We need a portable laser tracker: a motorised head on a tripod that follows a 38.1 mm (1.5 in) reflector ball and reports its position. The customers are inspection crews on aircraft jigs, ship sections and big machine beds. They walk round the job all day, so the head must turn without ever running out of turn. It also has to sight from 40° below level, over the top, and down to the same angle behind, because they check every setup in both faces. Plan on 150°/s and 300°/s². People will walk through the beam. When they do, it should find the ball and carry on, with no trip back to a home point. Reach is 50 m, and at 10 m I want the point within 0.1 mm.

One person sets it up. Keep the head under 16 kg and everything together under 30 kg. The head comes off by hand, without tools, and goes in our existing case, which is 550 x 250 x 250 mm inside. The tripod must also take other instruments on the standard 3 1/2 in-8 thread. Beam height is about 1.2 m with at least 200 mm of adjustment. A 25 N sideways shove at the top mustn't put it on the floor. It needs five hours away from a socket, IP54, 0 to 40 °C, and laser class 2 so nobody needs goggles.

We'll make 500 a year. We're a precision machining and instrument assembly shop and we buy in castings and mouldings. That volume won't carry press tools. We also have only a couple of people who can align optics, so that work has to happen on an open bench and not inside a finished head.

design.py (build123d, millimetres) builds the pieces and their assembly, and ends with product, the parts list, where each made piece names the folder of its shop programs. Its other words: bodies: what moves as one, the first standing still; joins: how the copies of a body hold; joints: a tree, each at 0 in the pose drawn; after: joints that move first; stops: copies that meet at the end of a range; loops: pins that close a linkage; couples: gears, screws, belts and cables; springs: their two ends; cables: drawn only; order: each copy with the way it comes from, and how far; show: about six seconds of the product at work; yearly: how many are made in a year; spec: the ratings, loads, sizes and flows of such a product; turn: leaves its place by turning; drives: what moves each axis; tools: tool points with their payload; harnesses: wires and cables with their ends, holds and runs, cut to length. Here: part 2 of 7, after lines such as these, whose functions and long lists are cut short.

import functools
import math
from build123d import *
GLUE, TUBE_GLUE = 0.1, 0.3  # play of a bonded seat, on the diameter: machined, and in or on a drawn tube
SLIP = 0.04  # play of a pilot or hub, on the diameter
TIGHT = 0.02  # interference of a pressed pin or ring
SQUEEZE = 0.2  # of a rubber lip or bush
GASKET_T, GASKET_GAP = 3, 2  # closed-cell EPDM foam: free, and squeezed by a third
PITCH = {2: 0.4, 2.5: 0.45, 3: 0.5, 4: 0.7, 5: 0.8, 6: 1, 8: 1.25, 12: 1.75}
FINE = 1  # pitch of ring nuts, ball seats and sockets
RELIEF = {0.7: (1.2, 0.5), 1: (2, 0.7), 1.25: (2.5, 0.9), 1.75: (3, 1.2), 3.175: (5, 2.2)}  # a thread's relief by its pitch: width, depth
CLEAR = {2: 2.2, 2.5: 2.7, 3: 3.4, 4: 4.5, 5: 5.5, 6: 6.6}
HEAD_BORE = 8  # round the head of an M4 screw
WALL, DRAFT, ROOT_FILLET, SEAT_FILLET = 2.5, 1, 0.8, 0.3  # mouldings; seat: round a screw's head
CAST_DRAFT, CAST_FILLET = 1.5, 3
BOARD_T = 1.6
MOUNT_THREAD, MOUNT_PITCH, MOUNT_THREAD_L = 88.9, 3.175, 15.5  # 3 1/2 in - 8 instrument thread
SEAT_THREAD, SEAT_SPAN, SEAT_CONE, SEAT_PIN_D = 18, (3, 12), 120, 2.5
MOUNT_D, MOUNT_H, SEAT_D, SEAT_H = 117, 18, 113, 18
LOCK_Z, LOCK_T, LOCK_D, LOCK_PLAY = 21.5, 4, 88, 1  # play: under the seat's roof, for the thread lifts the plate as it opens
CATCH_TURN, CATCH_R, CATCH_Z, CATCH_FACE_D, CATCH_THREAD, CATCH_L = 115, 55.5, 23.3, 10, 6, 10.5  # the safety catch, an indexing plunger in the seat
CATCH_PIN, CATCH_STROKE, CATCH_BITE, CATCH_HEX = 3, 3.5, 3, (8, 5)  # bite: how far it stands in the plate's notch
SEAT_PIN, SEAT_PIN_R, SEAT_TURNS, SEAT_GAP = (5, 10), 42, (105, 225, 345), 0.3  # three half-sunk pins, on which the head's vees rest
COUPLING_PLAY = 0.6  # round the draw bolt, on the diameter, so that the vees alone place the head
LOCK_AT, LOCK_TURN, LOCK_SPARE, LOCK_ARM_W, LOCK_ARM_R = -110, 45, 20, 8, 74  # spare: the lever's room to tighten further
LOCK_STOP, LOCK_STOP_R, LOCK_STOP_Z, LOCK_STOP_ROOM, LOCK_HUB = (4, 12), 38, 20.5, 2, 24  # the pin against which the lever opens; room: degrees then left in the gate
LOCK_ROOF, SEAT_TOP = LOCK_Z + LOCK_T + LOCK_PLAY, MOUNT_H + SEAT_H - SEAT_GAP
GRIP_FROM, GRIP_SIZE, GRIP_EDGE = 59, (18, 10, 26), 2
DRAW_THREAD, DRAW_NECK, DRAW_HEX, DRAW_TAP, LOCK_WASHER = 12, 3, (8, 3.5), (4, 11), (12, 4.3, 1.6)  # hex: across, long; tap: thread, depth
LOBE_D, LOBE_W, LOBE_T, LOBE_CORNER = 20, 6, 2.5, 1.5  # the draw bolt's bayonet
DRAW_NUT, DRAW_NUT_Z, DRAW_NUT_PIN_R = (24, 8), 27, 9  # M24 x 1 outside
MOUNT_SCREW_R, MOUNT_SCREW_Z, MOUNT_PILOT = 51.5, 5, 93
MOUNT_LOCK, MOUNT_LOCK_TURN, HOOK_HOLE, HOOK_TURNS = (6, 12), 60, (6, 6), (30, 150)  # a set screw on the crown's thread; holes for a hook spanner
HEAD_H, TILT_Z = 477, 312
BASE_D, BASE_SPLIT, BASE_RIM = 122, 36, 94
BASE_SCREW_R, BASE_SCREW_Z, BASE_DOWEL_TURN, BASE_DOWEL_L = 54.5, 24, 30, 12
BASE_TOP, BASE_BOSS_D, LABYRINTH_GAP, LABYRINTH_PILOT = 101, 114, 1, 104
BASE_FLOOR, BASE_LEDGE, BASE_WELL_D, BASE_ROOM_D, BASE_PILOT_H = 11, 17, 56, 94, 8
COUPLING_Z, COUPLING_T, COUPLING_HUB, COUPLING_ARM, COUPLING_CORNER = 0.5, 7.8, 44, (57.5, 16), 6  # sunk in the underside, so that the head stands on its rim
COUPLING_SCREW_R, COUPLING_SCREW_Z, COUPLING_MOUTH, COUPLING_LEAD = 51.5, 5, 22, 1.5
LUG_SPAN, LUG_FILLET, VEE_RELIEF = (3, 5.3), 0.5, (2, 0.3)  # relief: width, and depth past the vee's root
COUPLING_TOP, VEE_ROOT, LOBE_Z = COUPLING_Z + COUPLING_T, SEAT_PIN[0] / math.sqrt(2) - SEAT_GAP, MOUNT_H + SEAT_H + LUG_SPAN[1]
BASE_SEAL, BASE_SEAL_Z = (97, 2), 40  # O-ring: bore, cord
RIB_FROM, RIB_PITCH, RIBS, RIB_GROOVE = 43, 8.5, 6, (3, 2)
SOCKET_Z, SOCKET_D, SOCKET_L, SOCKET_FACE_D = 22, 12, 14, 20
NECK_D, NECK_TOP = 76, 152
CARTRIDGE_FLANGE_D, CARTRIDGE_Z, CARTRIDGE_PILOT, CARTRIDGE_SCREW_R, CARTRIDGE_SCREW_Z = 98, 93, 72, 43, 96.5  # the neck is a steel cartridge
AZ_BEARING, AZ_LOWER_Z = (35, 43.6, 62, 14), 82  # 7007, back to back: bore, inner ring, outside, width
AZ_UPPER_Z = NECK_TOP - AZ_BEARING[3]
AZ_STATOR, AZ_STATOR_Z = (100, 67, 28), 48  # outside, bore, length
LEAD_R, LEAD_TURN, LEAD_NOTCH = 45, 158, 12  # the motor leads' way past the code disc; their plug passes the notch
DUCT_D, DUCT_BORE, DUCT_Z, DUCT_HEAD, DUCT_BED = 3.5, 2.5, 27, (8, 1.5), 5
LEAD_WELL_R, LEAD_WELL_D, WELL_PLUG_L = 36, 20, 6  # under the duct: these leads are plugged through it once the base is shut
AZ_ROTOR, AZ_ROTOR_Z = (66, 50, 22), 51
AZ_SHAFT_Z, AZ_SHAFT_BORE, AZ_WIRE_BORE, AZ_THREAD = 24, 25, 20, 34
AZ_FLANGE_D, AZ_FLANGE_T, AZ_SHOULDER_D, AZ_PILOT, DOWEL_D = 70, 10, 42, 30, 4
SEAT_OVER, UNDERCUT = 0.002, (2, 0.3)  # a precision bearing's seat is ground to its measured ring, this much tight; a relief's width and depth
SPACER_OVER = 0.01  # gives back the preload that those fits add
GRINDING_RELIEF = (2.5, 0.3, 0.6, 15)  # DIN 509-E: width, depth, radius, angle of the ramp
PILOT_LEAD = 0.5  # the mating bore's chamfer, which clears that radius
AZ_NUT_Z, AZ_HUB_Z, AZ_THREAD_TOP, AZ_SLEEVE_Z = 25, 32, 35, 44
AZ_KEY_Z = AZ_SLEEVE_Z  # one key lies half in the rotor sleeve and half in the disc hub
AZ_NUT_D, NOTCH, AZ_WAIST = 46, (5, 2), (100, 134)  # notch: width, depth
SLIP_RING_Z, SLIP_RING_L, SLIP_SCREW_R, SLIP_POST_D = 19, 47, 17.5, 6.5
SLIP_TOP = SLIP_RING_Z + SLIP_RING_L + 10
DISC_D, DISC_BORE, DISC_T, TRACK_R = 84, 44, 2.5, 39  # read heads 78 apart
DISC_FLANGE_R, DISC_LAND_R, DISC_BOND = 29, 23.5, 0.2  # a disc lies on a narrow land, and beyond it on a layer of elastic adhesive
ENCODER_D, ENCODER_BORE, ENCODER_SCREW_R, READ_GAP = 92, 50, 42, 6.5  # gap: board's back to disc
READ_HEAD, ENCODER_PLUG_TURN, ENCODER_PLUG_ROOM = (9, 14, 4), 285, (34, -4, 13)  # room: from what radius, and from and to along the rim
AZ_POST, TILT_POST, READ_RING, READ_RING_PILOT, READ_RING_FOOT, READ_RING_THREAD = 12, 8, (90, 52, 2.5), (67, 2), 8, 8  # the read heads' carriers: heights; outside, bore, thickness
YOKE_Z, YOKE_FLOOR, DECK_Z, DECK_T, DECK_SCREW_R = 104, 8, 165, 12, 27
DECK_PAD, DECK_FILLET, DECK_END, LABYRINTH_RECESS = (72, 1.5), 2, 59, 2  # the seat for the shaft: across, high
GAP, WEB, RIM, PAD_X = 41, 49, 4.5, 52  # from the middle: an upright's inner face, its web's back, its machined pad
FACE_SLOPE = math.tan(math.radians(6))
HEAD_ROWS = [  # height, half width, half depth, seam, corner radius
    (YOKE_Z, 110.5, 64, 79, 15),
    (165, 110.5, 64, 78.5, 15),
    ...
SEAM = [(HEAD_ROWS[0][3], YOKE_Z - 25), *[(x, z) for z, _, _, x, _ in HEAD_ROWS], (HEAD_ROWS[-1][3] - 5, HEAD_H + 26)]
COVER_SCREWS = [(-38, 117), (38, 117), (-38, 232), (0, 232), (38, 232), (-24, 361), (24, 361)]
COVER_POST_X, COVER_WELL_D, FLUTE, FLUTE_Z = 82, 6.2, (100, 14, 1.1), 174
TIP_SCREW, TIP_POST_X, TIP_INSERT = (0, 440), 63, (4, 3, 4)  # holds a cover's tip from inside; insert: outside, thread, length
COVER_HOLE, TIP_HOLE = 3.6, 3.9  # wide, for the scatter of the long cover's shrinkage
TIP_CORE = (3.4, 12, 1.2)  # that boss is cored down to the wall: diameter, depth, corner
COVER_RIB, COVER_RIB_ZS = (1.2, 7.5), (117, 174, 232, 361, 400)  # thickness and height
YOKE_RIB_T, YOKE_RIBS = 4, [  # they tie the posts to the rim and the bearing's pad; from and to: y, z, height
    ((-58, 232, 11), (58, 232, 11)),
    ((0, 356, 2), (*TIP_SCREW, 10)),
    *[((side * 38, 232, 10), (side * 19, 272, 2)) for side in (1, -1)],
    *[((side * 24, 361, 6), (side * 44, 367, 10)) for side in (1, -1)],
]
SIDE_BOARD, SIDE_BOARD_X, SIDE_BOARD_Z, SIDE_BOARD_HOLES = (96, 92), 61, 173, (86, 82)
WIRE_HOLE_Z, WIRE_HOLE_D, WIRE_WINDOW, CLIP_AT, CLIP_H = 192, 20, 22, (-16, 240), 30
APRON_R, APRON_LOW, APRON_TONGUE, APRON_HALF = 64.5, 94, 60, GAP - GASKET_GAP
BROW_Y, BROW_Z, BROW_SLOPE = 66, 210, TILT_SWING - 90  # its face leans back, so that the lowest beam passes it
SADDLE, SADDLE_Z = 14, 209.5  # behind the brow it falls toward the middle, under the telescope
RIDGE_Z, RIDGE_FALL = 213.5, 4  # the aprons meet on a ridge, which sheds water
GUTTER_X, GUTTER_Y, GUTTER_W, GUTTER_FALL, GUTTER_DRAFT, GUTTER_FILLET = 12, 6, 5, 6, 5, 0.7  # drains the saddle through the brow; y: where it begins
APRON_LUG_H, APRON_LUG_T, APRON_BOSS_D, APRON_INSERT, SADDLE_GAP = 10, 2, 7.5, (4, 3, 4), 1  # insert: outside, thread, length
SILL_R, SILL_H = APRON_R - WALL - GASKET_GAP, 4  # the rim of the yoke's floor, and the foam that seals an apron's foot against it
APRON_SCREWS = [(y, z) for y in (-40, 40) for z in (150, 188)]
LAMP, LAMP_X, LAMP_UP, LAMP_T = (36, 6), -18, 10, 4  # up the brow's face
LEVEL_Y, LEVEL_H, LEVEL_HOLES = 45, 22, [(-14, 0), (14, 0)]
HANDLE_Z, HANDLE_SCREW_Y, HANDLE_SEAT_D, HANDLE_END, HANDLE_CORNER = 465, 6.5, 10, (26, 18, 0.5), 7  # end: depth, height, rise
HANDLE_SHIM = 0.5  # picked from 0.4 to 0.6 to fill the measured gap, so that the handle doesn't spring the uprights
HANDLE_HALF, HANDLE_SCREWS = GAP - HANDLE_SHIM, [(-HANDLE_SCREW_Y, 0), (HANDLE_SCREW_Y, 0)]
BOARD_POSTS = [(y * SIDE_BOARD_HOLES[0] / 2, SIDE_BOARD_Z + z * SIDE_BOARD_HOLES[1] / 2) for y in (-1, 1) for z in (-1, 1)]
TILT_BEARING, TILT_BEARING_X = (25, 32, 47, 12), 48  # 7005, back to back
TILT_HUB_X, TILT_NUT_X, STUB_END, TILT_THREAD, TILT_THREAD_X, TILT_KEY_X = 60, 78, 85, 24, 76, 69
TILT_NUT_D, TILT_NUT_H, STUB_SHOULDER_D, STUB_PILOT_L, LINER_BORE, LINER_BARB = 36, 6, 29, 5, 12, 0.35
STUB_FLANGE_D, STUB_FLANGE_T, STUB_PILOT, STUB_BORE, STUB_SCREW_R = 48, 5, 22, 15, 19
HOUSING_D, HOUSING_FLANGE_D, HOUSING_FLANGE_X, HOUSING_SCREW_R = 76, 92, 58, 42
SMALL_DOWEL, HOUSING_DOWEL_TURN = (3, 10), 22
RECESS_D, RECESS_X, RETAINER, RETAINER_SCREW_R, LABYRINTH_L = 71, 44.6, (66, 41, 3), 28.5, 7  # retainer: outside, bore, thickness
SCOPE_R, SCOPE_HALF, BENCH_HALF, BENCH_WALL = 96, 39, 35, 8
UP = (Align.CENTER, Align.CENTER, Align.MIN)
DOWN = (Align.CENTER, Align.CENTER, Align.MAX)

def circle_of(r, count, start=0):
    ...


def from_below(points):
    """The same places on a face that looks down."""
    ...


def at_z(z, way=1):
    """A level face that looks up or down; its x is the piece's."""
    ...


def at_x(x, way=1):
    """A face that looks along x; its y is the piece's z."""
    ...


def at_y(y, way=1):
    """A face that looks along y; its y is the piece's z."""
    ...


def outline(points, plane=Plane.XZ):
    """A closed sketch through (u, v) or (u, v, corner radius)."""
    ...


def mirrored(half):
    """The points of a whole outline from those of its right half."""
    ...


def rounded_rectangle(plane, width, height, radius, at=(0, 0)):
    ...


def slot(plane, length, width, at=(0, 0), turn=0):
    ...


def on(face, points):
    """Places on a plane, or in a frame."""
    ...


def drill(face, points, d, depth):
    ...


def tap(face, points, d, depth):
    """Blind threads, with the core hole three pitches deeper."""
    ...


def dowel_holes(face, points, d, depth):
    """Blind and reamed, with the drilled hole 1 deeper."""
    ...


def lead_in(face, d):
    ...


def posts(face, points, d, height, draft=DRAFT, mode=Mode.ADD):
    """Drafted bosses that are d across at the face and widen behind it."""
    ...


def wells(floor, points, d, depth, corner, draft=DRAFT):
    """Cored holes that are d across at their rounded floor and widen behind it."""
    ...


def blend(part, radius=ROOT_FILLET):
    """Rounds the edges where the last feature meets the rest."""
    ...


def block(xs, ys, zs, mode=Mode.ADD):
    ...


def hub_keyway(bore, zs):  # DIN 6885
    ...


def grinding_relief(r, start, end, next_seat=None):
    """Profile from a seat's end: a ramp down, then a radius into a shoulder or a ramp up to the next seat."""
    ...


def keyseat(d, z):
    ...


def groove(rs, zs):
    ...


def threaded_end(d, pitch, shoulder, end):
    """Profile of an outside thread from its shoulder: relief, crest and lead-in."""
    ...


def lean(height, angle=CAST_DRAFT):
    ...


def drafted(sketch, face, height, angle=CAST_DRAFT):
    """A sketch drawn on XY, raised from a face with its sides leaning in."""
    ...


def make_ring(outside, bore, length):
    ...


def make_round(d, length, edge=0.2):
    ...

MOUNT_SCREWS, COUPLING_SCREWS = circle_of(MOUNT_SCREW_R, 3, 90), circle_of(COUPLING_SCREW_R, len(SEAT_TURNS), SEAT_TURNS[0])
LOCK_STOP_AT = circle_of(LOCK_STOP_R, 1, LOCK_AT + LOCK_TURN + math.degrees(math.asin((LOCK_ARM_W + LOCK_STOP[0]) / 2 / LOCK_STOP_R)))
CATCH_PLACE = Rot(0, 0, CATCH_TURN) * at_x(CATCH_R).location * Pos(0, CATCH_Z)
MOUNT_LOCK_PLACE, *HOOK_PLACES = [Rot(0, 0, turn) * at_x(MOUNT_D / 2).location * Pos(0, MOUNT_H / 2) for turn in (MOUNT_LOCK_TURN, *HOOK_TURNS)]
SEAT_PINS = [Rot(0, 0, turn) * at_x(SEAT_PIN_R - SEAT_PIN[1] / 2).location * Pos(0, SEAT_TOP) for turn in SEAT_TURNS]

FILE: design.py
def make_mount_body():
    """A ring with the 3 1/2 in - 8 instrument thread right through. A hook spanner tightens it, and a set screw locks it."""
    r, pilot = MOUNT_THREAD / 2, MOUNT_PILOT / 2
    with BuildPart() as mount:
        revolve(outline([(r, 0.5), (r + 0.5, 0), (MOUNT_D / 2, 0, 1), (MOUNT_D / 2 - 1, MOUNT_H, 1), (pilot + 0.5, MOUNT_H), (pilot, MOUNT_H - 0.5), (pilot, MOUNT_H - 2.5), (r, MOUNT_H - 2.5)]))
        drill(at_z(MOUNT_H), MOUNT_SCREWS, CLEAR[4], MOUNT_H)
        drill(at_z(MOUNT_SCREW_Z), MOUNT_SCREWS, HEAD_BORE, MOUNT_SCREW_Z)
        drill(MOUNT_LOCK_PLACE, [(0, 0)], MOUNT_LOCK[0], MOUNT_D / 2)
        for place in HOOK_PLACES:
            drill(place, [(0, 0)], *HOOK_HOLE)
    return mount.part


def lock_gate():
    """The opening that the lever sweeps. It reaches neither end: the stop pin comes before one, and the clamp is tight before the other."""
    with BuildSketch() as gate:
        with PolarLocations(MOUNT_SCREW_R, 3, LOCK_AT - LOCK_SPARE, LOCK_SPARE + LOCK_TURN + LOCK_STOP_ROOM, endpoint=True):
            Rectangle(26, LOCK_ARM_W)
        make_hull()
    return gate.sketch


def pin_bed():
    """A ball mill's groove along z, in which a seat pin is bonded."""
    d, length = SEAT_PIN
    with BuildPart() as bed:
        with BuildSketch(Plane.XZ):
            with Locations((0, length / 2)):
                SlotCenterToCenter(length, d, rotation=90)
            split(bisect_by=Plane.YZ)
        revolve()
    return Rot(0, 0, 90) * bed.part


def make_mount_seat():
    low, pilot, bore, bed = MOUNT_H - 2, MOUNT_PILOT / 2 - SLIP, DRAW_NUT[0] / 2, pin_bed()
    with BuildPart() as seat:
        revolve(outline([(bore, LOCK_ROOF), (LOCK_D / 2 + 0.5, LOCK_ROOF), (LOCK_D / 2 + 0.5, low), (pilot - 0.5, low), (pilot, low + 0.5),
                         (pilot, MOUNT_H), (SEAT_D / 2, MOUNT_H, 1), (SEAT_D / 2 - 1.5, SEAT_TOP, 1), (bore, SEAT_TOP)]))
        extrude(Pos(0, 0, low) * lock_gate(), LOCK_ROOF - low, dir=(0, 0, 1), mode=Mode.SUBTRACT)
        with Locations(*SEAT_PINS):
            add(bed, mode=Mode.SUBTRACT)
        drill(CATCH_PLACE * Pos(0, 0, 2), [(0, 0)], CATCH_FACE_D, 2)
        drill(CATCH_PLACE, [(0, 0)], CATCH_THREAD, CATCH_L + 2)
        tap(at_z(MOUNT_H, -1), from_below(MOUNT_SCREWS), 4, 10)
        dowel_holes(at_z(LOCK_ROOF, -1), from_below(LOCK_STOP_AT), LOCK_STOP[0] - TIGHT, LOCK_STOP_Z + LOCK_STOP[1] - LOCK_ROOF)
    return seat.part


def make_lock_plate():
    """Turns the draw bolt by its hexagon; the lever stands out through the seat. The catch drops into the long notch as the clamp takes hold.

    Open, its straight edge lies against the stop pin, with the lobes in line with their openings.
    """
    with BuildPart() as plate:
        with BuildSketch() as blank:
            Circle(LOCK_D / 2)
            with PolarLocations(LOCK_ARM_W / 2, 1, LOCK_AT + 90):
                Rectangle(LOCK_D, 2 * LOCK_D, align=(Align.MIN, Align.CENTER), mode=Mode.SUBTRACT)
            Circle(LOCK_HUB / 2)
            with BuildSketch(mode=Mode.SUBTRACT):
                with PolarLocations(LOCK_D / 2, 2, CATCH_TURN, LOCK_SPARE, endpoint=True):
                    Rectangle(2 * CATCH_STROKE, CATCH_PIN + 0.3)
                make_hull()
            Rectangle(LOCK_ARM_R, LOCK_ARM_W, LOCK_AT, align=(Align.MIN, Align.CENTER))
            fillet(blank.vertices().filter_by(lambda corner: abs(corner.Y) > 1), 0.5)
            RegularPolygon((DRAW_HEX[0] + GLUE) / 2, 6, major_radius=False, mode=Mode.SUBTRACT)
        extrude(amount=LOCK_T)
    return plate.part


def bayonet(play=0.0):
    """The draw bolt's three lobes as they lie with the lever open, or with play the opening that passes them."""
    with BuildSketch() as lobes:
        with PolarLocations(0, len(SEAT_TURNS), SEAT_TURNS[0]):
            Rectangle(LOBE_D, LOBE_W + play, align=(Align.MIN, Align.CENTER))
        Circle((LOBE_D + play) / 2, mode=Mode.INTERSECT)
        Circle((DRAW_THREAD + play) / 2)
        fillet(lobes.vertices().filter_by(lambda corner: abs(corner.Y) > 0.01), LOBE_CORNER)
    return lobes.sketch


def make_draw_bolt():
    """Its head is the pilot on which the tracker is set down and turned until it drops. The lever swings the lobes over the lugs, and the thread pulls them down."""
    r, rim, pitch, shoulder, top = DRAW_THREAD / 2, LOBE_D / 2, PITCH[DRAW_THREAD], LOCK_Z + LOCK_T, LOBE_Z + LOBE_T
    neck, tail = LOBE_Z - DRAW_NECK, shoulder - DRAW_HEX[1]
    with BuildPart() as bolt:
        revolve(outline([(0, top), (rim - 1, top), (rim, top - 1), (rim, LOBE_Z), *grinding_relief(r, LOBE_Z - GRINDING_RELIEF[0], LOBE_Z)[::-1], (r, neck),
                         *threaded_end(DRAW_THREAD, pitch, neck, shoulder), (r - RELIEF[pitch][1], tail), (0, tail)]))
        for face, kept, height in ((at_z(LOBE_Z), Rot(0, 0, -LOCK_TURN) * bayonet(), LOBE_T), (at_z(shoulder, -1), hexagon(0, DRAW_HEX[0]), DRAW_HEX[1])):
            with BuildSketch(face):
                Circle(LOBE_D)
                add(kept, mode=Mode.SUBTRACT)
            extrude(amount=height, mode=Mode.SUBTRACT)
        tap(at_z(tail, -1), [(0, 0)], *DRAW_TAP)
    return bolt.part


def make_draw_nut():
    """A pin spanner turns it in the seat until the clamp takes hold where the catch drops in: the two threads differ by 0.75 a turn."""
    with BuildPart() as nut:
        add(make_round(*DRAW_NUT, RELIEF[FINE][1]))
        Hole(DRAW_THREAD / 2)
        drill(at_z(DRAW_NUT[1]), circle_of(DRAW_NUT_PIN_R, 2), SEAT_PIN_D, 3)
    return nut.part


def make_lock_grip():
    """z points out along the lever."""
    width, height, length = GRIP_SIZE
    with BuildPart() as grip:
        extrude(rounded_rectangle(Plane.XY, width, height, 3), length)
        fillet(grip.edges().group_by(Axis.Z)[-1], GRIP_EDGE)
        extrude(slot(Plane.XY, LOCK_ARM_W + 4, LOCK_T + 0.2), LOCK_ARM_R - GRIP_FROM, mode=Mode.SUBTRACT)
    return grip.part


def coupling_outline(play=0.0):
    reach, width = COUPLING_ARM
    with BuildSketch() as star:
        Circle((COUPLING_HUB + play) / 2)
        with PolarLocations(0, len(SEAT_TURNS), SEAT_TURNS[0]):
            Rectangle(reach + play / 2, width + play, align=(Align.MIN, Align.CENTER))
        fillet(star.vertices(), COUPLING_CORNER)
    return star.sketch


def make_coupling_plate():
    """Hardened, with a vee along each arm and three lugs in its mouth: the clamp's force passes from lugs to vees and leaves the base alone. z = 0 is the head's underside."""
    depth, (width, past), under = VEE_ROOT - COUPLING_Z, VEE_RELIEF, at_z(COUPLING_Z, -1)
    with BuildSketch(Plane.YZ) as vee:
        add(outline([(depth, COUPLING_Z), (0, VEE_ROOT), (-depth, COUPLING_Z)], Plane.XY))
        SlotOverall(2 * (VEE_ROOT + past), width, rotation=90)
    with BuildPart() as plate:
        extrude(Pos(0, 0, COUPLING_Z) * coupling_outline(), COUPLING_T)
        extrude(bayonet(COUPLING_PLAY), COUPLING_TOP, mode=Mode.SUBTRACT)
        for z, way in zip(LUG_SPAN, (1, -1)):
            wells(at_z(z, way), [(0, 0)], COUPLING_MOUTH, COUPLING_T, LUG_FILLET, draft=0)
        with Locations(under):
            Cone(COUPLING_MOUTH / 2, COUPLING_MOUTH / 2 + COUPLING_LEAD, COUPLING_LEAD, align=DOWN, mode=Mode.SUBTRACT)
        for turn in SEAT_TURNS:
            extrude(Rot(0, 0, turn) * vee.sketch, BASE_D / 2, mode=Mode.SUBTRACT)
        drill(at_z(COUPLING_TOP), COUPLING_SCREWS, CLEAR[4], COUPLING_T)
        wells(at_z(COUPLING_SCREW_Z), COUPLING_SCREWS, HEAD_BORE, COUPLING_SCREW_Z, LUG_FILLET, draft=0)
    return plate.part


# ======== Base and vertical axis; z = 0 is the head's underside
BASE_DOWEL, SLIP_SCREWS = circle_of(BASE_SCREW_R, 1, BASE_DOWEL_TURN), circle_of(SLIP_SCREW_R, 3, 30)


def make_base_cap():
    r, pilot, room, well = BASE_D / 2, AZ_STATOR[0] / 2, BASE_ROOM_D / 2, BASE_WELL_D / 2
    top, collar, step = BASE_SPLIT + BASE_PILOT_H, (READ_RING_PILOT[0] - SLIP) / 2, BASE_LEDGE + READ_RING_PILOT[1]
    with BuildPart() as cap:
        revolve(outline([(0, 0), (r, 0, 2.5), (r, BASE_SPLIT - 0.8), (r - 0.8, BASE_SPLIT), (pilot, BASE_SPLIT),
                         (pilot, top - 1.5), (pilot - 0.5, top), (room, top), (room, BASE_LEDGE), (collar, BASE_LEDGE), (collar, step), (well + 1, step), (well, step - 1), (well, BASE_FLOOR), (0, BASE_FLOOR)]))
        with Locations(*on(at_z(BASE_FLOOR), SLIP_SCREWS)):
            Cylinder(SLIP_POST_D / 2, SLIP_RING_Z - BASE_FLOOR, align=UP)
        groove((BASE_SEAL[0] / 2, r), (BASE_SEAL_Z - 0.7 * BASE_SEAL[1], BASE_SEAL_Z + 0.7 * BASE_SEAL[1]))
        drill(at_z(BASE_SPLIT), circle_of(BASE_SCREW_R, 6), CLEAR[4], BASE_SPLIT)
        drill(at_z(BASE_SCREW_Z), circle_of(BASE_SCREW_R, 6), HEAD_BORE, BASE_SCREW_Z)
        dowel_holes(at_z(BASE_SPLIT), BASE_DOWEL, DOWEL_D + TIGHT, BASE_DOWEL_L / 2 + 0.5)
        extrude(coupling_outline(COUPLING_PLAY), COUPLING_TOP, mode=Mode.SUBTRACT)
        tap(at_z(COUPLING_TOP, -1), from_below(COUPLING_SCREWS), 4, 10)
        tap(at_z(BASE_LEDGE), circle_of(ENCODER_SCREW_R, 4, 45), 3, READ_RING_THREAD)
        tap(at_z(SLIP_RING_Z), SLIP_SCREWS, 3, 6.5)
        drill(at_y(r), [(0, SOCKET_Z)], SOCKET_D, SOCKET_L + 3 * FINE)  # M12 x 1
        drill(at_y(r), [(0, SOCKET_Z)], SOCKET_D - FINE, SOCKET_L + 6 * FINE)
        drill(at_y(r), [(0, SOCKET_Z)], SOCKET_FACE_D, 1)
        drill(at_z(top), circle_of(LEAD_R, 1, LEAD_TURN), DUCT_BED, top - DUCT_Z + 1)  # clears the lead duct
        for d, depth in ((LEAD_WELL_D, WELL_PLUG_L + 2 * FINE), (LEAD_WELL_D - FINE, step + 1)):  # M20 x 1
            drill(at_z(0, -1), circle_of(LEAD_WELL_R, 1, -LEAD_TURN), d, depth)
    return cap.part


def make_lead_duct():
    """Bonded under the stator, it keeps the motor's leads off the code disc."""
    r, bore, (head, height) = DUCT_D / 2, DUCT_BORE / 2, DUCT_HEAD
    with BuildPart() as duct:
        revolve(outline([(bore, DUCT_Z), (r, DUCT_Z), (r, AZ_STATOR_Z - height), (head / 2, AZ_STATOR_Z - height), (head / 2, AZ_STATOR_Z), (bore, AZ_STATOR_Z)]))
    return duct.part


def make_base_housing():
    r, boss, motor, recess, bore = BASE_D / 2, BASE_BOSS_D / 2, (AZ_STATOR[0] + GLUE) / 2, CARTRIDGE_FLANGE_D / 2 + 0.2, CARTRIDGE_PILOT / 2
    stator_top, roof = AZ_STATOR_Z + AZ_STATOR[2], AZ_LOWER_Z - 2
    with BuildPart() as base:
        revolve(outline([(motor, BASE_SPLIT + 1.5), (motor + 0.6, BASE_SPLIT), (r - 0.8, BASE_SPLIT), (r, BASE_SPLIT + 0.8), (r, BASE_RIM, 0.5), (boss, BASE_RIM, 1), (boss, BASE_TOP, 1),
                         (recess, BASE_TOP), (recess, CARTRIDGE_Z), (bore + PILOT_LEAD, CARTRIDGE_Z), (bore, CARTRIDGE_Z - PILOT_LEAD), (bore, roof), (motor - 3, roof, 1), (motor - 3, stator_top),
                         (motor, stator_top)]))
        for z in (RIB_FROM + k * RIB_PITCH for k in range(RIBS)):
            groove((r - RIB_GROOVE[1], r), (z, z + RIB_GROOVE[0]))
        tap(at_z(BASE_SPLIT, -1), circle_of(BASE_SCREW_R, 6), 4, 10)
        dowel_holes(at_z(BASE_SPLIT, -1), from_below(BASE_DOWEL), DOWEL_D - TIGHT, BASE_DOWEL_L / 2)
        tap(at_z(CARTRIDGE_Z), circle_of(CARTRIDGE_SCREW_R, 6), 4, 8)
    return base.part


def make_bearing_cartridge():
    """Of the same steel as shaft and spacer, so that the pair's fits and preload hold when the motor warms it."""
    seat, pilot, rim, neck = (AZ_BEARING[2] - SEAT_OVER) / 2, (CARTRIDGE_PILOT - SLIP) / 2, CARTRIDGE_FLANGE_D / 2, NECK_D / 2
    low, lower_top = AZ_LOWER_Z - 2, AZ_LOWER_Z + AZ_BEARING[3]
    with BuildPart() as cartridge:
        revolve(outline([(pilot - 0.5, low), (pilot, low + 1), (pilot, CARTRIDGE_Z), (rim, CARTRIDGE_Z, 0.5), (rim, BASE_TOP, 0.5), (neck, BASE_TOP, 0.8), (neck, NECK_TOP, 1), (seat + 0.4, NECK_TOP),
                         (seat, NECK_TOP - 1), (seat, AZ_UPPER_Z), (seat - 3, AZ_UPPER_Z), (seat - 3, lower_top), (seat, lower_top), (seat, AZ_LOWER_Z), (seat + 0.7, low)]))
        for z in (lower_top - UNDERCUT[0], AZ_UPPER_Z):  # for the grinding wheel
            groove((seat, seat + UNDERCUT[1]), (z, z + UNDERCUT[0]))
        drill(at_z(BASE_TOP), circle_of(CARTRIDGE_SCREW_R, 6), CLEAR[4], BASE_TOP - CARTRIDGE_Z)
        drill(at_z(BASE_TOP), circle_of(CARTRIDGE_SCREW_R, 6), HEAD_BORE, BASE_TOP - CARTRIDGE_SCREW_Z)
    return cartridge.part


def make_vertical_shaft():
    """Two 7007 seats with a waist between them; below, the seat of rotor sleeve and disc hub, and the nut's M34 x 1."""
    seat, hubs, bore, pilot = (AZ_BEARING[0] + SEAT_OVER) / 2, (AZ_BEARING[0] - SLIP) / 2, AZ_SHAFT_BORE / 2, (AZ_PILOT - SLIP) / 2
    shoulder, flange, wires, top, width = AZ_SHOULDER_D / 2, AZ_FLANGE_D / 2, AZ_WIRE_BORE / 2, DECK_Z + 6, GRINDING_RELIEF[0]
    with BuildPart() as shaft:
        revolve(outline([(bore, AZ_SHAFT_Z + 1.5), (bore + 0.8, AZ_SHAFT_Z), *threaded_end(AZ_THREAD, FINE, AZ_THREAD_TOP, AZ_SHAFT_Z)[::-1], (hubs - 0.5, AZ_THREAD_TOP), (hubs, AZ_THREAD_TOP + 0.7),
                         *grinding_relief(hubs, AZ_LOWER_Z - width, AZ_LOWER_Z, seat), *grinding_relief(seat, *AZ_WAIST, seat), *grinding_relief(seat, NECK_TOP - width, NECK_TOP),
                         (shoulder, NECK_TOP), (shoulder, DECK_Z - AZ_FLANGE_T, 1.5), (flange, DECK_Z - AZ_FLANGE_T, 0.5), (flange, DECK_Z, 0.5),
                         *grinding_relief(pilot, DECK_Z + width, DECK_Z)[::-1], (pilot, top - 1), (pilot - 0.6, top), (wires, top, 2), (wires, SLIP_TOP), (bore, SLIP_TOP, 1)]))
        drill(at_z(DECK_Z), circle_of(DECK_SCREW_R, 6, 30), 5, AZ_FLANGE_T)
        drill(at_z(DECK_Z), [(DECK_SCREW_R, 0)], DOWEL_D - TIGHT, AZ_FLANGE_T)
        add(keyseat(AZ_BEARING[0], AZ_KEY_Z), mode=Mode.SUBTRACT)
    return shaft.part


def hub_bore(d, start, end):
    """Profile of a hub's bore, with a lead-in at both ends."""
    lead = math.copysign(0.5, end - start)
    return [(d / 2 + 0.5, start), (d / 2, start + lead), (d / 2, end - lead), (d / 2 + 0.5, end)]


def make_rotor_sleeve():
    seat, top, nose = (AZ_ROTOR[1] - GLUE) / 2, AZ_ROTOR_Z + AZ_ROTOR[2], AZ_SHOULDER_D / 2
    with BuildPart() as sleeve:
        revolve(outline([(seat - 1, AZ_SLEEVE_Z), (seat, AZ_SLEEVE_Z + 1), (seat, top), (28, top), (28, top + 4, 0.5), (nose, top + 4, 1), (nose, AZ_LOWER_Z), *hub_bore(AZ_BEARING[0], AZ_LOWER_Z, AZ_SLEEVE_Z)]))
        for z in (AZ_ROTOR_Z + 4, AZ_ROTOR_Z + 12, top - UNDERCUT[0]):  # glue grooves
            groove((seat - UNDERCUT[1], seat), (z, z + UNDERCUT[0]))
        hub_keyway(AZ_BEARING[0], (AZ_SLEEVE_Z, AZ_LOWER_Z))
    return sleeve.part


def disc_flange(face):
    """Profile of a hub's land and bond line. The hubs are of the shafts' steel, which also expands nearly as the glass does."""
    return [(DISC_LAND_R, face), (DISC_LAND_R + 1, face + DISC_BOND), (DISC_FLANGE_R, face + DISC_BOND)]


def make_azimuth_disc_hub():
    seat, face = DISC_BORE / 2 - 0.1, BASE_LEDGE + AZ_POST + READ_GAP + DISC_T
    with BuildPart() as hub:
        revolve(outline([(seat - 0.5, AZ_HUB_Z), (seat, AZ_HUB_Z + 0.5), (seat, face), *disc_flange(face), (DISC_FLANGE_R, face + 3, 0.5), (23, face + 3, 1), (23, AZ_SLEEVE_Z),
                         *hub_bore(AZ_BEARING[0], AZ_SLEEVE_Z, AZ_HUB_Z)]))
        groove((seat - UNDERCUT[1], seat), (face - 1, face))  # clears the glass's edge
        hub_keyway(AZ_BEARING[0], (AZ_HUB_Z, AZ_SLEEVE_Z))
    return hub.part


def make_ring_nut(thread, outside, height):
    """Four notches take the spanner; a brass-tipped set screw between two of them locks it."""
    with BuildPart() as nut:
        add(make_round(outside, height, 0.5))
        Hole(thread / 2)
        with PolarLocations(outside / 2, 4, 45):
            Box(2 * NOTCH[1], NOTCH[0], height, align=UP, mode=Mode.SUBTRACT)
        drill(at_x(outside / 2), [(0, height / 2)], 3, outside / 2)
    return nut.part


def make_azimuth_nut():  # M34 x 1
    return make_ring_nut(AZ_THREAD, AZ_NUT_D, AZ_HUB_Z - AZ_NUT_Z)


def make_bearing_spacer():  # ground to match the cartridge's shoulders, so that the fitted pair has its own light preload
    length = AZ_UPPER_Z - AZ_LOWER_Z - AZ_BEARING[3] + SPACER_OVER
    with BuildPart() as spacer:
        revolve(outline([(AZ_SHOULDER_D / 2, 0), (AZ_SHOULDER_D / 2, length), *hub_bore(AZ_BEARING[0] + 0.25, length, 0)]))
    return spacer.part


def make_code_disc():
    return make_ring(DISC_D, DISC_BORE, DISC_T)  # the glass alone: a mask maker etches its chrome code


def make_encoder_board():
    with BuildPart() as board:
        add(make_ring(ENCODER_D, ENCODER_BORE, BOARD_T))
        drill(at_z(BOARD_T), circle_of(ENCODER_SCREW_R, 4), 3.2, BOARD_T)
        drill(at_z(BOARD_T), circle_of(LEAD_R, 1, LEAD_TURN - 45), LEAD_NOTCH, BOARD_T)
    return board.part


def read_head_carrier(height):
    """The encoder board is bonded on this ring, centred on its bore; the four feet sit round a pilot. z = 0 is its top."""
    (outside, bore, thickness), (root, *along) = READ_RING, ENCODER_PLUG_ROOM
    with BuildPart() as carrier:
        with BuildSketch():
            Circle(outside / 2)
            Circle(READ_RING_PILOT[0] / 2, mode=Mode.SUBTRACT)
            with GridLocations(outside + READ_RING_FOOT, outside + READ_RING_FOOT, 2, 2):
                Rectangle(outside, outside, mode=Mode.SUBTRACT)
        extrude(amount=-height)
        Cylinder(outside / 2, thickness, align=DOWN)
        Hole(bore / 2)
        drill(Plane.XY, circle_of(ENCODER_SCREW_R, 4), CLEAR[3], height)
        plug = rounded_rectangle(Plane.XY, 2 * (outside / 2 - root), along[1] - along[0], 2.5, (outside / 2, sum(along) / 2))
        extrude(Rot(0, 0, ENCODER_PLUG_TURN) * plug, -thickness, mode=Mode.SUBTRACT)
    return carrier.part


def make_azimuth_head_carrier():
    with BuildPart() as carrier:
        add(read_head_carrier(AZ_POST))
        drill(Plane.XY, circle_of(LEAD_R, 1, LEAD_TURN - 45), LEAD_NOTCH, READ_RING[2])
    return carrier.part


def make_tilt_head_carrier():
    return read_head_carrier(TILT_POST)


def make_base_labyrinth():
    """A cap under the yoke whose skirt laps over the base, and looks like its top rib. z = 0 is the yoke's underside."""
    r, pilot, neck, skirt = BASE_D / 2, (LABYRINTH_PILOT - GLUE) / 2, NECK_D / 2 + 2 * LABYRINTH_GAP, BASE_BOSS_D / 2 + LABYRINTH_GAP
    roof, hem = BASE_TOP + LABYRINTH_GAP - YOKE_Z, BASE_RIM + 2 - YOKE_Z
    with BuildPart() as ring:
        revolve(outline([(neck, roof), (skirt, roof, 0.5), (skirt, hem), (r, hem, 0.5), (r, 0), (pilot, 0), (pilot, 1.5), (pilot - 0.5, 2), (neck, 2)]))
    return ring.part


# ======== Yoke and its covers
def face_y(depth, x):
    """Half depth of the head at x: front and back lean in toward the covers."""
    return depth - (x - GAP) * FACE_SLOPE


def beyond_seam(shift=0.0):
    """All that lies outside the curved seam between an upright and its cover."""
    seam = [(x + shift, z) for x, z in SEAM]
    with BuildPart() as room:
        with BuildSketch(Plane.XZ):
            with BuildLine():
                Spline(seam)
                Polyline(seam[-1], (seam[-1][0], HEAD_H + 50), (150, HEAD_H + 50), (150, YOKE_Z - 50), (seam[0][0], YOKE_Z - 50), seam[0])
            make_face()
        extrude(amount=100, both=True)
    return room.part


@functools.cache
def cover_body(inset=0.0):
    """The cover's outer form, or that form less a wall."""
    sections = []
    for k, (z, width, depth, _, corner) in enumerate(HEAD_ROWS):
        end = (k == 0) - (k == len(HEAD_ROWS) - 1)  # floor and roof have draft
        crest, shoulder = width - inset, width - inset - depth / 16
        inner, outer = face_y(depth, GAP) - inset, face_y(depth, shoulder) - inset
        with BuildSketch(Pos(HEAD_ROWS[k][3], 0, z + end * inset) * Rot(0, -end * DRAFT, 0) * Pos(-HEAD_ROWS[k][3], 0, 0)) as section:
            with BuildLine():
                Polyline((shoulder, outer), (GAP, inner), (GAP, -inner), (shoulder, -outer))
                ThreePointArc((shoulder, -outer), (crest, 0), (shoulder, outer))
            make_face()
            fillet(section.vertices().group_by(Axis.X)[-1], corner - inset)
        sections.append(section.sketch)
    with BuildPart() as form:
        loft(sections)
        fillet(form.faces().sort_by(Axis.Z)[0].edges().sort_by(Axis.X)[1:], 8 - inset)
    return form.part


def cover_rib(z):
    """Across the cover's back."""
    crest = cover_body(WALL).find_intersection_points(Axis((GAP + 1, 0, z), (1, 0, 0)))[-1][0].X
    thickness, edge = COVER_RIB[0], crest - COVER_RIB[1]
    with BuildPart() as rib:
        extrude(outline([(x, z + side * (thickness / 2 + lean(x - edge, DRAFT))) for x, side in ((edge, -1), (crest + 1, -1), (crest + 1, 1), (edge, 1))]), 70, both=True)
    return rib.part


def make_side_cover():
    flute, tip = at_x(HEAD_ROWS[0][1] - FLUTE[2]).location * Pos(0, FLUTE_Z) * Rot(0, 0, 90), at_x(TIP_POST_X, -1)
    with BuildPart() as room:
        add(cover_body(WALL))
        posts(at_x(COVER_POST_X, -1), COVER_SCREWS, COVER_WELL_D + 3.4, 30, mode=Mode.SUBTRACT)
        blend(room, 1)
        posts(tip, [TIP_SCREW], 2 * TIP_INSERT[0], 20, mode=Mode.SUBTRACT)
        blend(room)
        for z in COVER_RIB_ZS:
            add(cover_rib(z), mode=Mode.SUBTRACT)
            blend(room)
        add(drafted(slot(Plane.XY, FLUTE[0] + 1, FLUTE[1] + 1), flute * Pos(0, 0, -WALL), 2, -55), mode=Mode.SUBTRACT)
    with BuildPart() as recess:
        extrude(slot(flute, *FLUTE[:2]), 3)
        fillet(recess.edges().group_by(Axis.X)[0], ROOT_FILLET)
    with BuildPart() as cover:
        add(cover_body())
        add(beyond_seam(GASKET_GAP), mode=Mode.INTERSECT)
        add(room.part, mode=Mode.SUBTRACT)
        wells(at_x(COVER_POST_X + WALL, -1), COVER_SCREWS, COVER_WELL_D, 30, SEAT_FILLET)
        drill(at_x(COVER_POST_X + WALL), COVER_SCREWS, COVER_HOLE, WALL)
        drill(tip, [TIP_SCREW], TIP_INSERT[0], TIP_INSERT[2])
        wells(at_x(TIP_POST_X + TIP_CORE[1]), [TIP_SCREW], *TIP_CORE)
        add(recess.part, mode=Mode.SUBTRACT)
    return cover.part


def make_cover_gasket():
    """Cut flat, and stuck along the cover's curved edge."""
    with BuildPart() as gasket:
        add(cover_body(0.2))
        add(beyond_seam((GASKET_GAP - GASKET_T) / 2), mode=Mode.INTERSECT)
        add(beyond_seam((GASKET_GAP + GASKET_T) / 2), mode=Mode.SUBTRACT)
        add(cover_body(3.5), mode=Mode.SUBTRACT)
    return gasket.part


def cast_posts(x, points, d, angle):
    """Bosses on an upright's web, filleted at the root."""
    foot = d / 2 + lean(x - WEB, angle)
    profile = outline([(0, x - WEB), (d / 2, x - WEB), (foot, 0, 1.5), (foot + 2, 0), (foot + 2, -1), (0, -1)])
    for place in on(at_x(WEB), points):
        revolve(place * profile, place.z_axis)


def cast_rib(start, end):
    """On an upright's web: drafted, rounded on top and filleted at the root."""
    along, sections = Vector(0, end[0] - start[0], end[1] - start[1]), []
    for y, z, height in (start, end):
        half = [(YOKE_RIB_T / 2 - lean(height), height, 0.8), (YOKE_RIB_T / 2, 0, 1), (YOKE_RIB_T / 2 + 1.5, 0), (YOKE_RIB_T / 2 + 1.5, -2)]
        sections.append(outline(mirrored(half), Plane((WEB, y, z), Vector(1, 0, 0).cross(along), along)))
    loft(sections, ruled=True)

def upright():
    """One side of the yoke as it is cast: a tray that opens outward."""
    skins, trays, floor, floor_end = [], [], YOKE_Z + YOKE_FLOOR, HEAD_ROWS[1][3]
    for k, (z, _, depth, seam, _) in enumerate(HEAD_ROWS):
        half = [(GAP, depth - 4), (GAP + 4, face_y(depth, GAP + 4)), (90, face_y(depth, 90))]
        skins.append(outline([(x, -y) for x, y in half] + half[::-1], at_z(z)))
        mouth = face_y(depth, seam) - RIM
        half = [(x, mouth + lean(x - seam, 2)) for x in (WEB, 95)]
        trays.append(outline([(x, -y) for x, y in half] + half[::-1], at_z(z + YOKE_FLOOR * (k == 0) - RIM * (k == len(HEAD_ROWS) - 1))))
    with BuildPart() as tray:
        loft(trays)
        fillet(tray.edges() - tray.faces().sort_by(Axis.X)[-1].edges(), CAST_FILLET)
    with BuildPart() as side:
        loft(skins)
        add(beyond_seam(), mode=Mode.SUBTRACT)
        add(tray.part, mode=Mode.SUBTRACT)
        cast_posts(PAD_X, [(0, TILT_Z)], HOUSING_FLANGE_D + 1, 5)
        cast_posts(COVER_POST_X, COVER_SCREWS, 9, 2)
        cast_posts(TIP_POST_X, [TIP_SCREW], 9, 2)
        for rib in YOKE_RIBS:
            cast_rib(*rib)
        cast_posts(SIDE_BOARD_X, BOARD_POSTS, 7.5, 3)
        for y, z in COVER_SCREWS[:2]:  # these two are blended into the floor
            loft([outline(mirrored([(half + 2, floor - 1), (half + 2, floor), (half, floor, 1.5), (half, z)]), at_x(x).shift_origin((x, y, 0))) for x, half in ((floor_end, 4.3), (WEB - 1, 5.4))], ruled=True)
        drill(at_x(WEB), [(0, WIRE_HOLE_Z)], WIRE_HOLE_D, WEB - GAP)
    return side.part


@functools.cache
def yoke_form():
    pad, under_deck, top = DECK_PAD[0] / 2, DECK_Z + DECK_PAD[1], DECK_Z + DECK_T
    with BuildPart() as yoke:
        with BuildSketch(at_z(YOKE_Z)):
            Circle(APRON_R - WALL - 0.5)
            Rectangle(2 * GAP + 2, 2 * APRON_R, mode=Mode.INTERSECT)
        extrude(amount=top + 5 - YOKE_Z)
        for low, high in ((YOKE_Z + YOKE_FLOOR, under_deck), (top, top + 20)):
            extrude(rounded_rectangle(Plane.XZ, 2 * GAP, high - low, DECK_FILLET, (0, (low + high) / 2)), APRON_R, both=True, mode=Mode.SUBTRACT)
        revolve(outline([(0, DECK_Z), (pad, DECK_Z), (pad + 0.8, under_deck, 1.5), (pad + 2, under_deck), (pad + 2, under_deck + 1), (0, under_deck + 1)]))
        groove((SILL_R, APRON_R), (YOKE_Z, YOKE_Z + YOKE_FLOOR + DECK_FILLET))
        block((-GAP, GAP), (DECK_END, APRON_R), (DECK_Z, top), Mode.SUBTRACT)  # flat for the gate
        with PolarLocations(0, 2):
            add(upright())
        drill(at_z(YOKE_Z, -1), [(0, 0)], NECK_D + 4, YOKE_FLOOR + DECK_FILLET)
    return yoke.part


def make_yoke():
    deck, handle_screws = at_z(DECK_Z + DECK_T), [(-HANDLE_SCREW_Y, HANDLE_Z), (HANDLE_SCREW_Y, HANDLE_Z)]
    with BuildPart() as yoke:
        add(yoke_form())
        drill(at_x(PAD_X), [(0, TILT_Z)], HOUSING_D, 2 * PAD_X)
        for side in (1, -1):
            web = at_x(side * WEB, side)
            tap(at_x(side * PAD_X, side), [(y, TILT_Z + z) for y, z in circle_of(HOUSING_SCREW_R, 4, 45)], 4, 7)
            dowel_holes(at_x(side * PAD_X, side), [(y, TILT_Z - z) for z, y in HOUSING_DOWELS], SMALL_DOWEL[0] - TIGHT, SMALL_DOWEL[1] / 2)
            tap(at_x(side * COVER_POST_X, side), COVER_SCREWS, 3, 9)
            tap(at_x(side * SIDE_BOARD_X, side), BOARD_POSTS, 3, 8)
            tap(web, [CLIP_AT], 3, 4.5)
            drill(web, APRON_SCREWS, CLEAR[3], WEB - GAP)
            drill(at_x(side * TIP_POST_X, side), [TIP_SCREW], TIP_HOLE, TIP_POST_X - GAP)
            drill(web, handle_screws, CLEAR[5], WEB - GAP)
            drill(web.offset(CAST_FILLET), handle_screws, HANDLE_SEAT_D, CAST_FILLET)
        drill(at_z(YOKE_Z, -1), [(0, 0)], LABYRINTH_PILOT, LABYRINTH_RECESS)
        drill(deck, [(0, 0)], AZ_PILOT, DECK_T)
        lead_in(at_z(DECK_Z, -1), AZ_PILOT)
        drill(deck, [(DECK_SCREW_R, 0)], DOWEL_D + TIGHT, DECK_T)
        drill(deck, circle_of(DECK_SCREW_R, 6, 30), CLEAR[5], DECK_T)
        drill(deck, [(x, LEVEL_Y) for x, _ in LEVEL_HOLES], 3, DECK_T)
    return yoke.part


def handle_section(face, depth, height, rise):
    return rounded_rectangle(face, depth, height, HANDLE_CORNER, (0, rise))


def handle_form():
    rows = [(-HANDLE_HALF, *HANDLE_END), (-GAP / 2, 29, 19, 2), (0, 30, 19, 2.5), (GAP / 2, 29, 19, 2), (HANDLE_HALF, *HANDLE_END)]  # x, depth, height, rise
    with BuildPart() as form:
        loft([handle_section(at_x(x), *sizes) for x, *sizes in rows])
    return form.part


def make_handle():
    with BuildPart() as handle:
        add(handle_form())
        for way in (1, -1):
            tap(at_x(way * HANDLE_HALF, way), HANDLE_SCREWS, 5, 14)
    return handle.part


def make_handle_shim():
    with BuildPart() as shim:
        extrude(handle_section(Plane.XY, *HANDLE_END), HANDLE_SHIM)
        drill(at_z(HANDLE_SHIM), HANDLE_SCREWS, CLEAR[5], HANDLE_SHIM)
    return shim.part


LAMP_PLACE = Pos(LAMP_X, -BROW_Y, BROW_Z) * Rot(BROW_SLOPE, 0, 0) * Pos(0, LAMP_UP)


def gutter(inset):
    """Falls from the ridge's flank through the saddle's lowest line, and out over the round wall."""
    half, start = GUTTER_W / 2 + inset, Pos(GUTTER_X, -GUTTER_Y, RIDGE_Z - lean(GUTTER_Y, RIDGE_FALL)) * Rot(GUTTER_FALL, 0, 0)
    with BuildPart() as channel:
        extrude(start * outline(mirrored([(half - lean(inset, GUTTER_DRAFT), -inset, 1 + inset), (half + lean(30, GUTTER_DRAFT), 30)])), BROW_Y, both=True)
    return channel.part


def apron_body(bottom, inset=0.0):
    """The apron's outer form, or that form less a wall: a round wall, the brow over it, the saddle and the ridge."""
    steep, under = lean(1, BROW_SLOPE), lean(1, SADDLE + 2 * DRAFT)
    sill, saddle, apex = BROW_Z + inset - BROW_Y * under, SADDLE_Z - inset, BROW_Z + BROW_Y * steep - inset / math.cos(math.radians(BROW_SLOPE))  # where the three slopes meet the axis
    nose, crest, foot = ((-y, apex - y * steep) for y in ((apex - sill) / (steep + under), (apex - saddle) / (steep + lean(1, SADDLE)), BROW_Y + 1))
    valley, drain = (RIDGE_Z - SADDLE_Z) / (lean(1, SADDLE) + lean(1, RIDGE_FALL)), gutter(inset)
    top = [(*crest, ROOT_FILLET if inset else 2), (-valley, saddle + lean(valley, SADDLE), 5 + inset), (0, RIDGE_Z - inset)]
    with BuildPart() as body:
        with Locations((0, 0, bottom)):
            Cylinder(APRON_R - inset, apex - bottom, align=UP)
        extrude(outline([(0, sill), (*nose, ROOT_FILLET if inset else 1.2), (0, apex)], Plane.YZ), GAP + 1, both=True)
        extrude(outline([(0, bottom), (foot[0], bottom), foot, *top], Plane.YZ), GAP + 1, both=True, mode=Mode.INTERSECT)
        add(drain, mode=Mode.SUBTRACT)
    return body.part


def apron_room():
    """The hollow behind the wall, rounded where the gutter's sides meet brow and saddle."""
    hollow, level = apron_body(APRON_LOW, WALL), at_z(RIDGE_Z - 0.5)
    with BuildPart() as room:
        add(hollow.split(level, Keep.BOTTOM))
        for lobe in hollow.split(level):
            add(lobe.fillet(GUTTER_FILLET, lobe.edges().filter_by(lambda edge: abs(edge.center().X - GUTTER_X) < GUTTER_W + WALL and edge.center().Z > RIDGE_Z)))
    return room.part


@functools.cache
def apron_shell():
    edge = [(APRON_TONGUE / 2, APRON_LOW, 4), (APRON_TONGUE / 2 + 2, YOKE_Z, 2), (APRON_HALF, YOKE_Z), (APRON_HALF, TILT_Z)]
    outside, room = apron_body(APRON_LOW), apron_room()
    with BuildPart() as shell:
        add(outside)
        extrude(outline(mirrored(edge), at_y(-SADDLE_GAP / 2, -1)), 80, dir=(0, -1, 0), mode=Mode.INTERSECT)
        add(room, mode=Mode.SUBTRACT)
    return shell.part


def make_apron():
    """Closes the yoke's middle, before and behind; its tongue laps over the base. It leaves its mould along the saddle's slope."""
    height, flare, shell, within = APRON_LUG_H, APRON_LUG_H / 2 + lean(30, DRAFT), apron_shell(), apron_body(APRON_LOW, WALL / 2)
    with BuildPart() as lug:  # its boss bears on the upright, and sets the gasket's gap
        extrude(outline([(height / 2, -height / 2, height / 2 - 0.2), (height / 2, height / 2, height / 2 - 0.2), (-27, flare), (-27, -flare)], Plane.YZ), 2 * APRON_LUG_T, both=True)
        extrude(outline([(0, height), (-APRON_LUG_T, height), (-APRON_LUG_T - lean(30 + height, DRAFT), -30), (0, -30)], Plane.XY), height, both=True, mode=Mode.INTERSECT)
        posts(at_x(GASKET_GAP), [(0, 0)], APRON_BOSS_D, GASKET_GAP + 1)
        blend(lug)
    with BuildPart() as apron:
        with Locations(*[Pos(side * APRON_HALF, y, z) * Rot(-SADDLE - DRAFT, 90 - 90 * side, 0) for side in (1, -1) for y, z in APRON_SCREWS[:2]]):
            add(lug.part)
        add(within, mode=Mode.INTERSECT)
        add(shell)
        drill(Pos(0, WALL - APRON_R, APRON_LOW + 0.1) * Rot(-SADDLE - DRAFT, 0, 0), [(0, 0)], APRON_TONGUE, 5)  # flat for the gate
        drill(at_x(GAP), APRON_SCREWS[:2], APRON_INSERT[0], 2 * GAP)
        extrude(rounded_rectangle(LAMP_PLACE, *LAMP, 1), -WALL, mode=Mode.SUBTRACT)
    return apron.part


def make_apron_gasket():
    """Has the outline of the apron's edge, and shuts the brow's nose, which stands before the upright."""
    edge, outside, shell = at_x(APRON_HALF), apron_body(APRON_LOW), apron_shell()
    with BuildPart() as gasket:
        extrude(edge.to_local_coords(outside.faces().sort_by(Axis.X)[-1]).moved(Pos(0, 0, APRON_HALF - GAP - 1)), GASKET_T / 2, both=True)
        block((10 - BROW_Y, 0), (0, TILT_Z), (-GASKET_T, GASKET_T), Mode.SUBTRACT)
        extrude(edge.to_local_coords(shell.faces().sort_by(Axis.X)[-1]), GASKET_T / 2, both=True)
    return gasket.part


def make_sill_gasket():
    """A bow, stuck round the rim of the yoke's floor. Its ends fill the corners between the uprights and the apron's own gaskets."""
    bite, edge = (GASKET_T - GASKET_GAP) / 2, math.sqrt((APRON_R - WALL) ** 2 - APRON_HALF**2)
    with BuildPart() as gasket:
        with BuildSketch() as bow:
            Circle(SILL_R + GASKET_T)
            Rectangle(2 * APRON_HALF, 2 * APRON_R, mode=Mode.INTERSECT)
            Rectangle(2 * APRON_R, 2 * (edge + bite))
            Circle(SILL_R, mode=Mode.SUBTRACT)
            Rectangle(2 * (GAP + bite), APRON_R, align=(Align.CENTER, Align.MAX), mode=Mode.INTERSECT)
            fillet(bow.vertices().group_by(Axis.Y)[-1], bite)
        extrude(amount=SILL_H)
    return gasket.part


def saddle_seal_section():
    """An H on the ridge, whose slots take the two aprons' edges and their gaskets' ends; from the point where their tops would meet."""
    web, wing, lip, bite = SADDLE_GAP / 2, 4, 0.8, SQUEEZE
    half = [(wing, lip), (wing, -bite), (web, -bite), (web, bite - WALL), (wing, bite - WALL), (wing, -WALL - lip)]
    half = [(y, z - lean(y, RIDGE_FALL)) for y, z in half]
    return [(0, lip), *half, (0, -WALL - lip), *mirrored(half)[len(half):]]


def make_saddle_seal():
    with BuildPart() as seal:
        extrude(outline(saddle_seal_section(), Plane.XY), GAP + SQUEEZE, both=True)
    return seal.part


# ======== Tilt axis; z is the distance from the head's middle plane
STUB_DOWELS, HOUSING_DOWELS = circle_of(STUB_SCREW_R, 2, 90), circle_of(HOUSING_SCREW_R, 2, HOUSING_DOWEL_TURN)


def make_stub_shaft():
    """Pilot and flange for the bench, a 7005 seat, the hub's seat and the nut's M24 x 1."""
    seat, hub, pilot, bore = (TILT_BEARING[0] + SEAT_OVER) / 2, (TILT_BEARING[0] - SLIP) / 2, (STUB_PILOT - SLIP) / 2, STUB_BORE / 2
    nose, flange, rim, shoulder, width = BENCH_HALF - STUB_PILOT_L, BENCH_HALF + STUB_FLANGE_T, STUB_FLANGE_D / 2, STUB_SHOULDER_D / 2, GRINDING_RELIEF[0]
    with BuildPart() as stub:
        revolve(outline([(pilot - 0.6, nose), (pilot, nose + 1), *grinding_relief(pilot, BENCH_HALF - width, BENCH_HALF), (rim, BENCH_HALF, 0.5), (rim, flange, 0.5), (shoulder, flange, 1),
                         (shoulder, TILT_BEARING_X), *grinding_relief(seat, TILT_BEARING_X + width, TILT_BEARING_X)[::-1], *grinding_relief(seat, TILT_HUB_X, TILT_HUB_X + width, hub),
                         (hub, TILT_THREAD_X - 0.7), (hub - 0.5, TILT_THREAD_X), *threaded_end(TILT_THREAD, FINE, TILT_THREAD_X, STUB_END),
                         (bore + 0.8, STUB_END), (bore, STUB_END - 1.5), (bore, nose + 1.5), (bore + 0.8, nose)]))
        drill(at_z(flange), circle_of(STUB_SCREW_R, 4, 45), CLEAR[4], STUB_FLANGE_T)
        drill(at_z(flange), STUB_DOWELS, SMALL_DOWEL[0] + TIGHT / 2, STUB_FLANGE_T)
        add(keyseat(TILT_BEARING[0], TILT_KEY_X), mode=Mode.SUBTRACT)
    return stub.part


def make_loom_liner():
    """Lines the left stub shaft, in which the telescope's loom twists; its barb springs out in the bore's inner mouth."""
    r, bore, nose, lip, mouth = (STUB_BORE - GLUE) / 2, LINER_BORE / 2, BENCH_HALF - BENCH_WALL, STUB_END + 2, BENCH_HALF - STUB_PILOT_L
    with BuildPart() as liner:
        revolve(outline([(bore, nose, 1), (r - 0.3, nose), (r + LINER_BARB, mouth), (r + LINER_BARB, mouth + 0.8), (r, mouth + 0.8), (r, STUB_END), (r + 2.5, STUB_END), (r + 2.5, lip, 1), (bore, lip, 2)]))
    return liner.part


def housing_foot(shoulder):
    """The profile that both bearing housings share: the bearing's seat and shoulder, recess, spigot and flange."""
    r, spigot, rim = (TILT_BEARING[2] + SLIP / 2) / 2, (HOUSING_D - SLIP) / 2, HOUSING_FLANGE_D / 2
    return [(r + 0.4, TILT_HUB_X), (r, TILT_HUB_X - 1), (r, shoulder), (RETAINER[1] / 2, shoulder), (RETAINER[1] / 2, RECESS_X), (RECESS_D / 2, RECESS_X), (RECESS_D / 2, GAP), (spigot - 0.5, GAP),
            (spigot, GAP + 1), (spigot, PAD_X - UNDERCUT[0]), (spigot - UNDERCUT[1], PAD_X - UNDERCUT[0]), (spigot - UNDERCUT[1], PAD_X), (rim, PAD_X, 0.5), (rim, HOUSING_FLANGE_X, 0.5)]
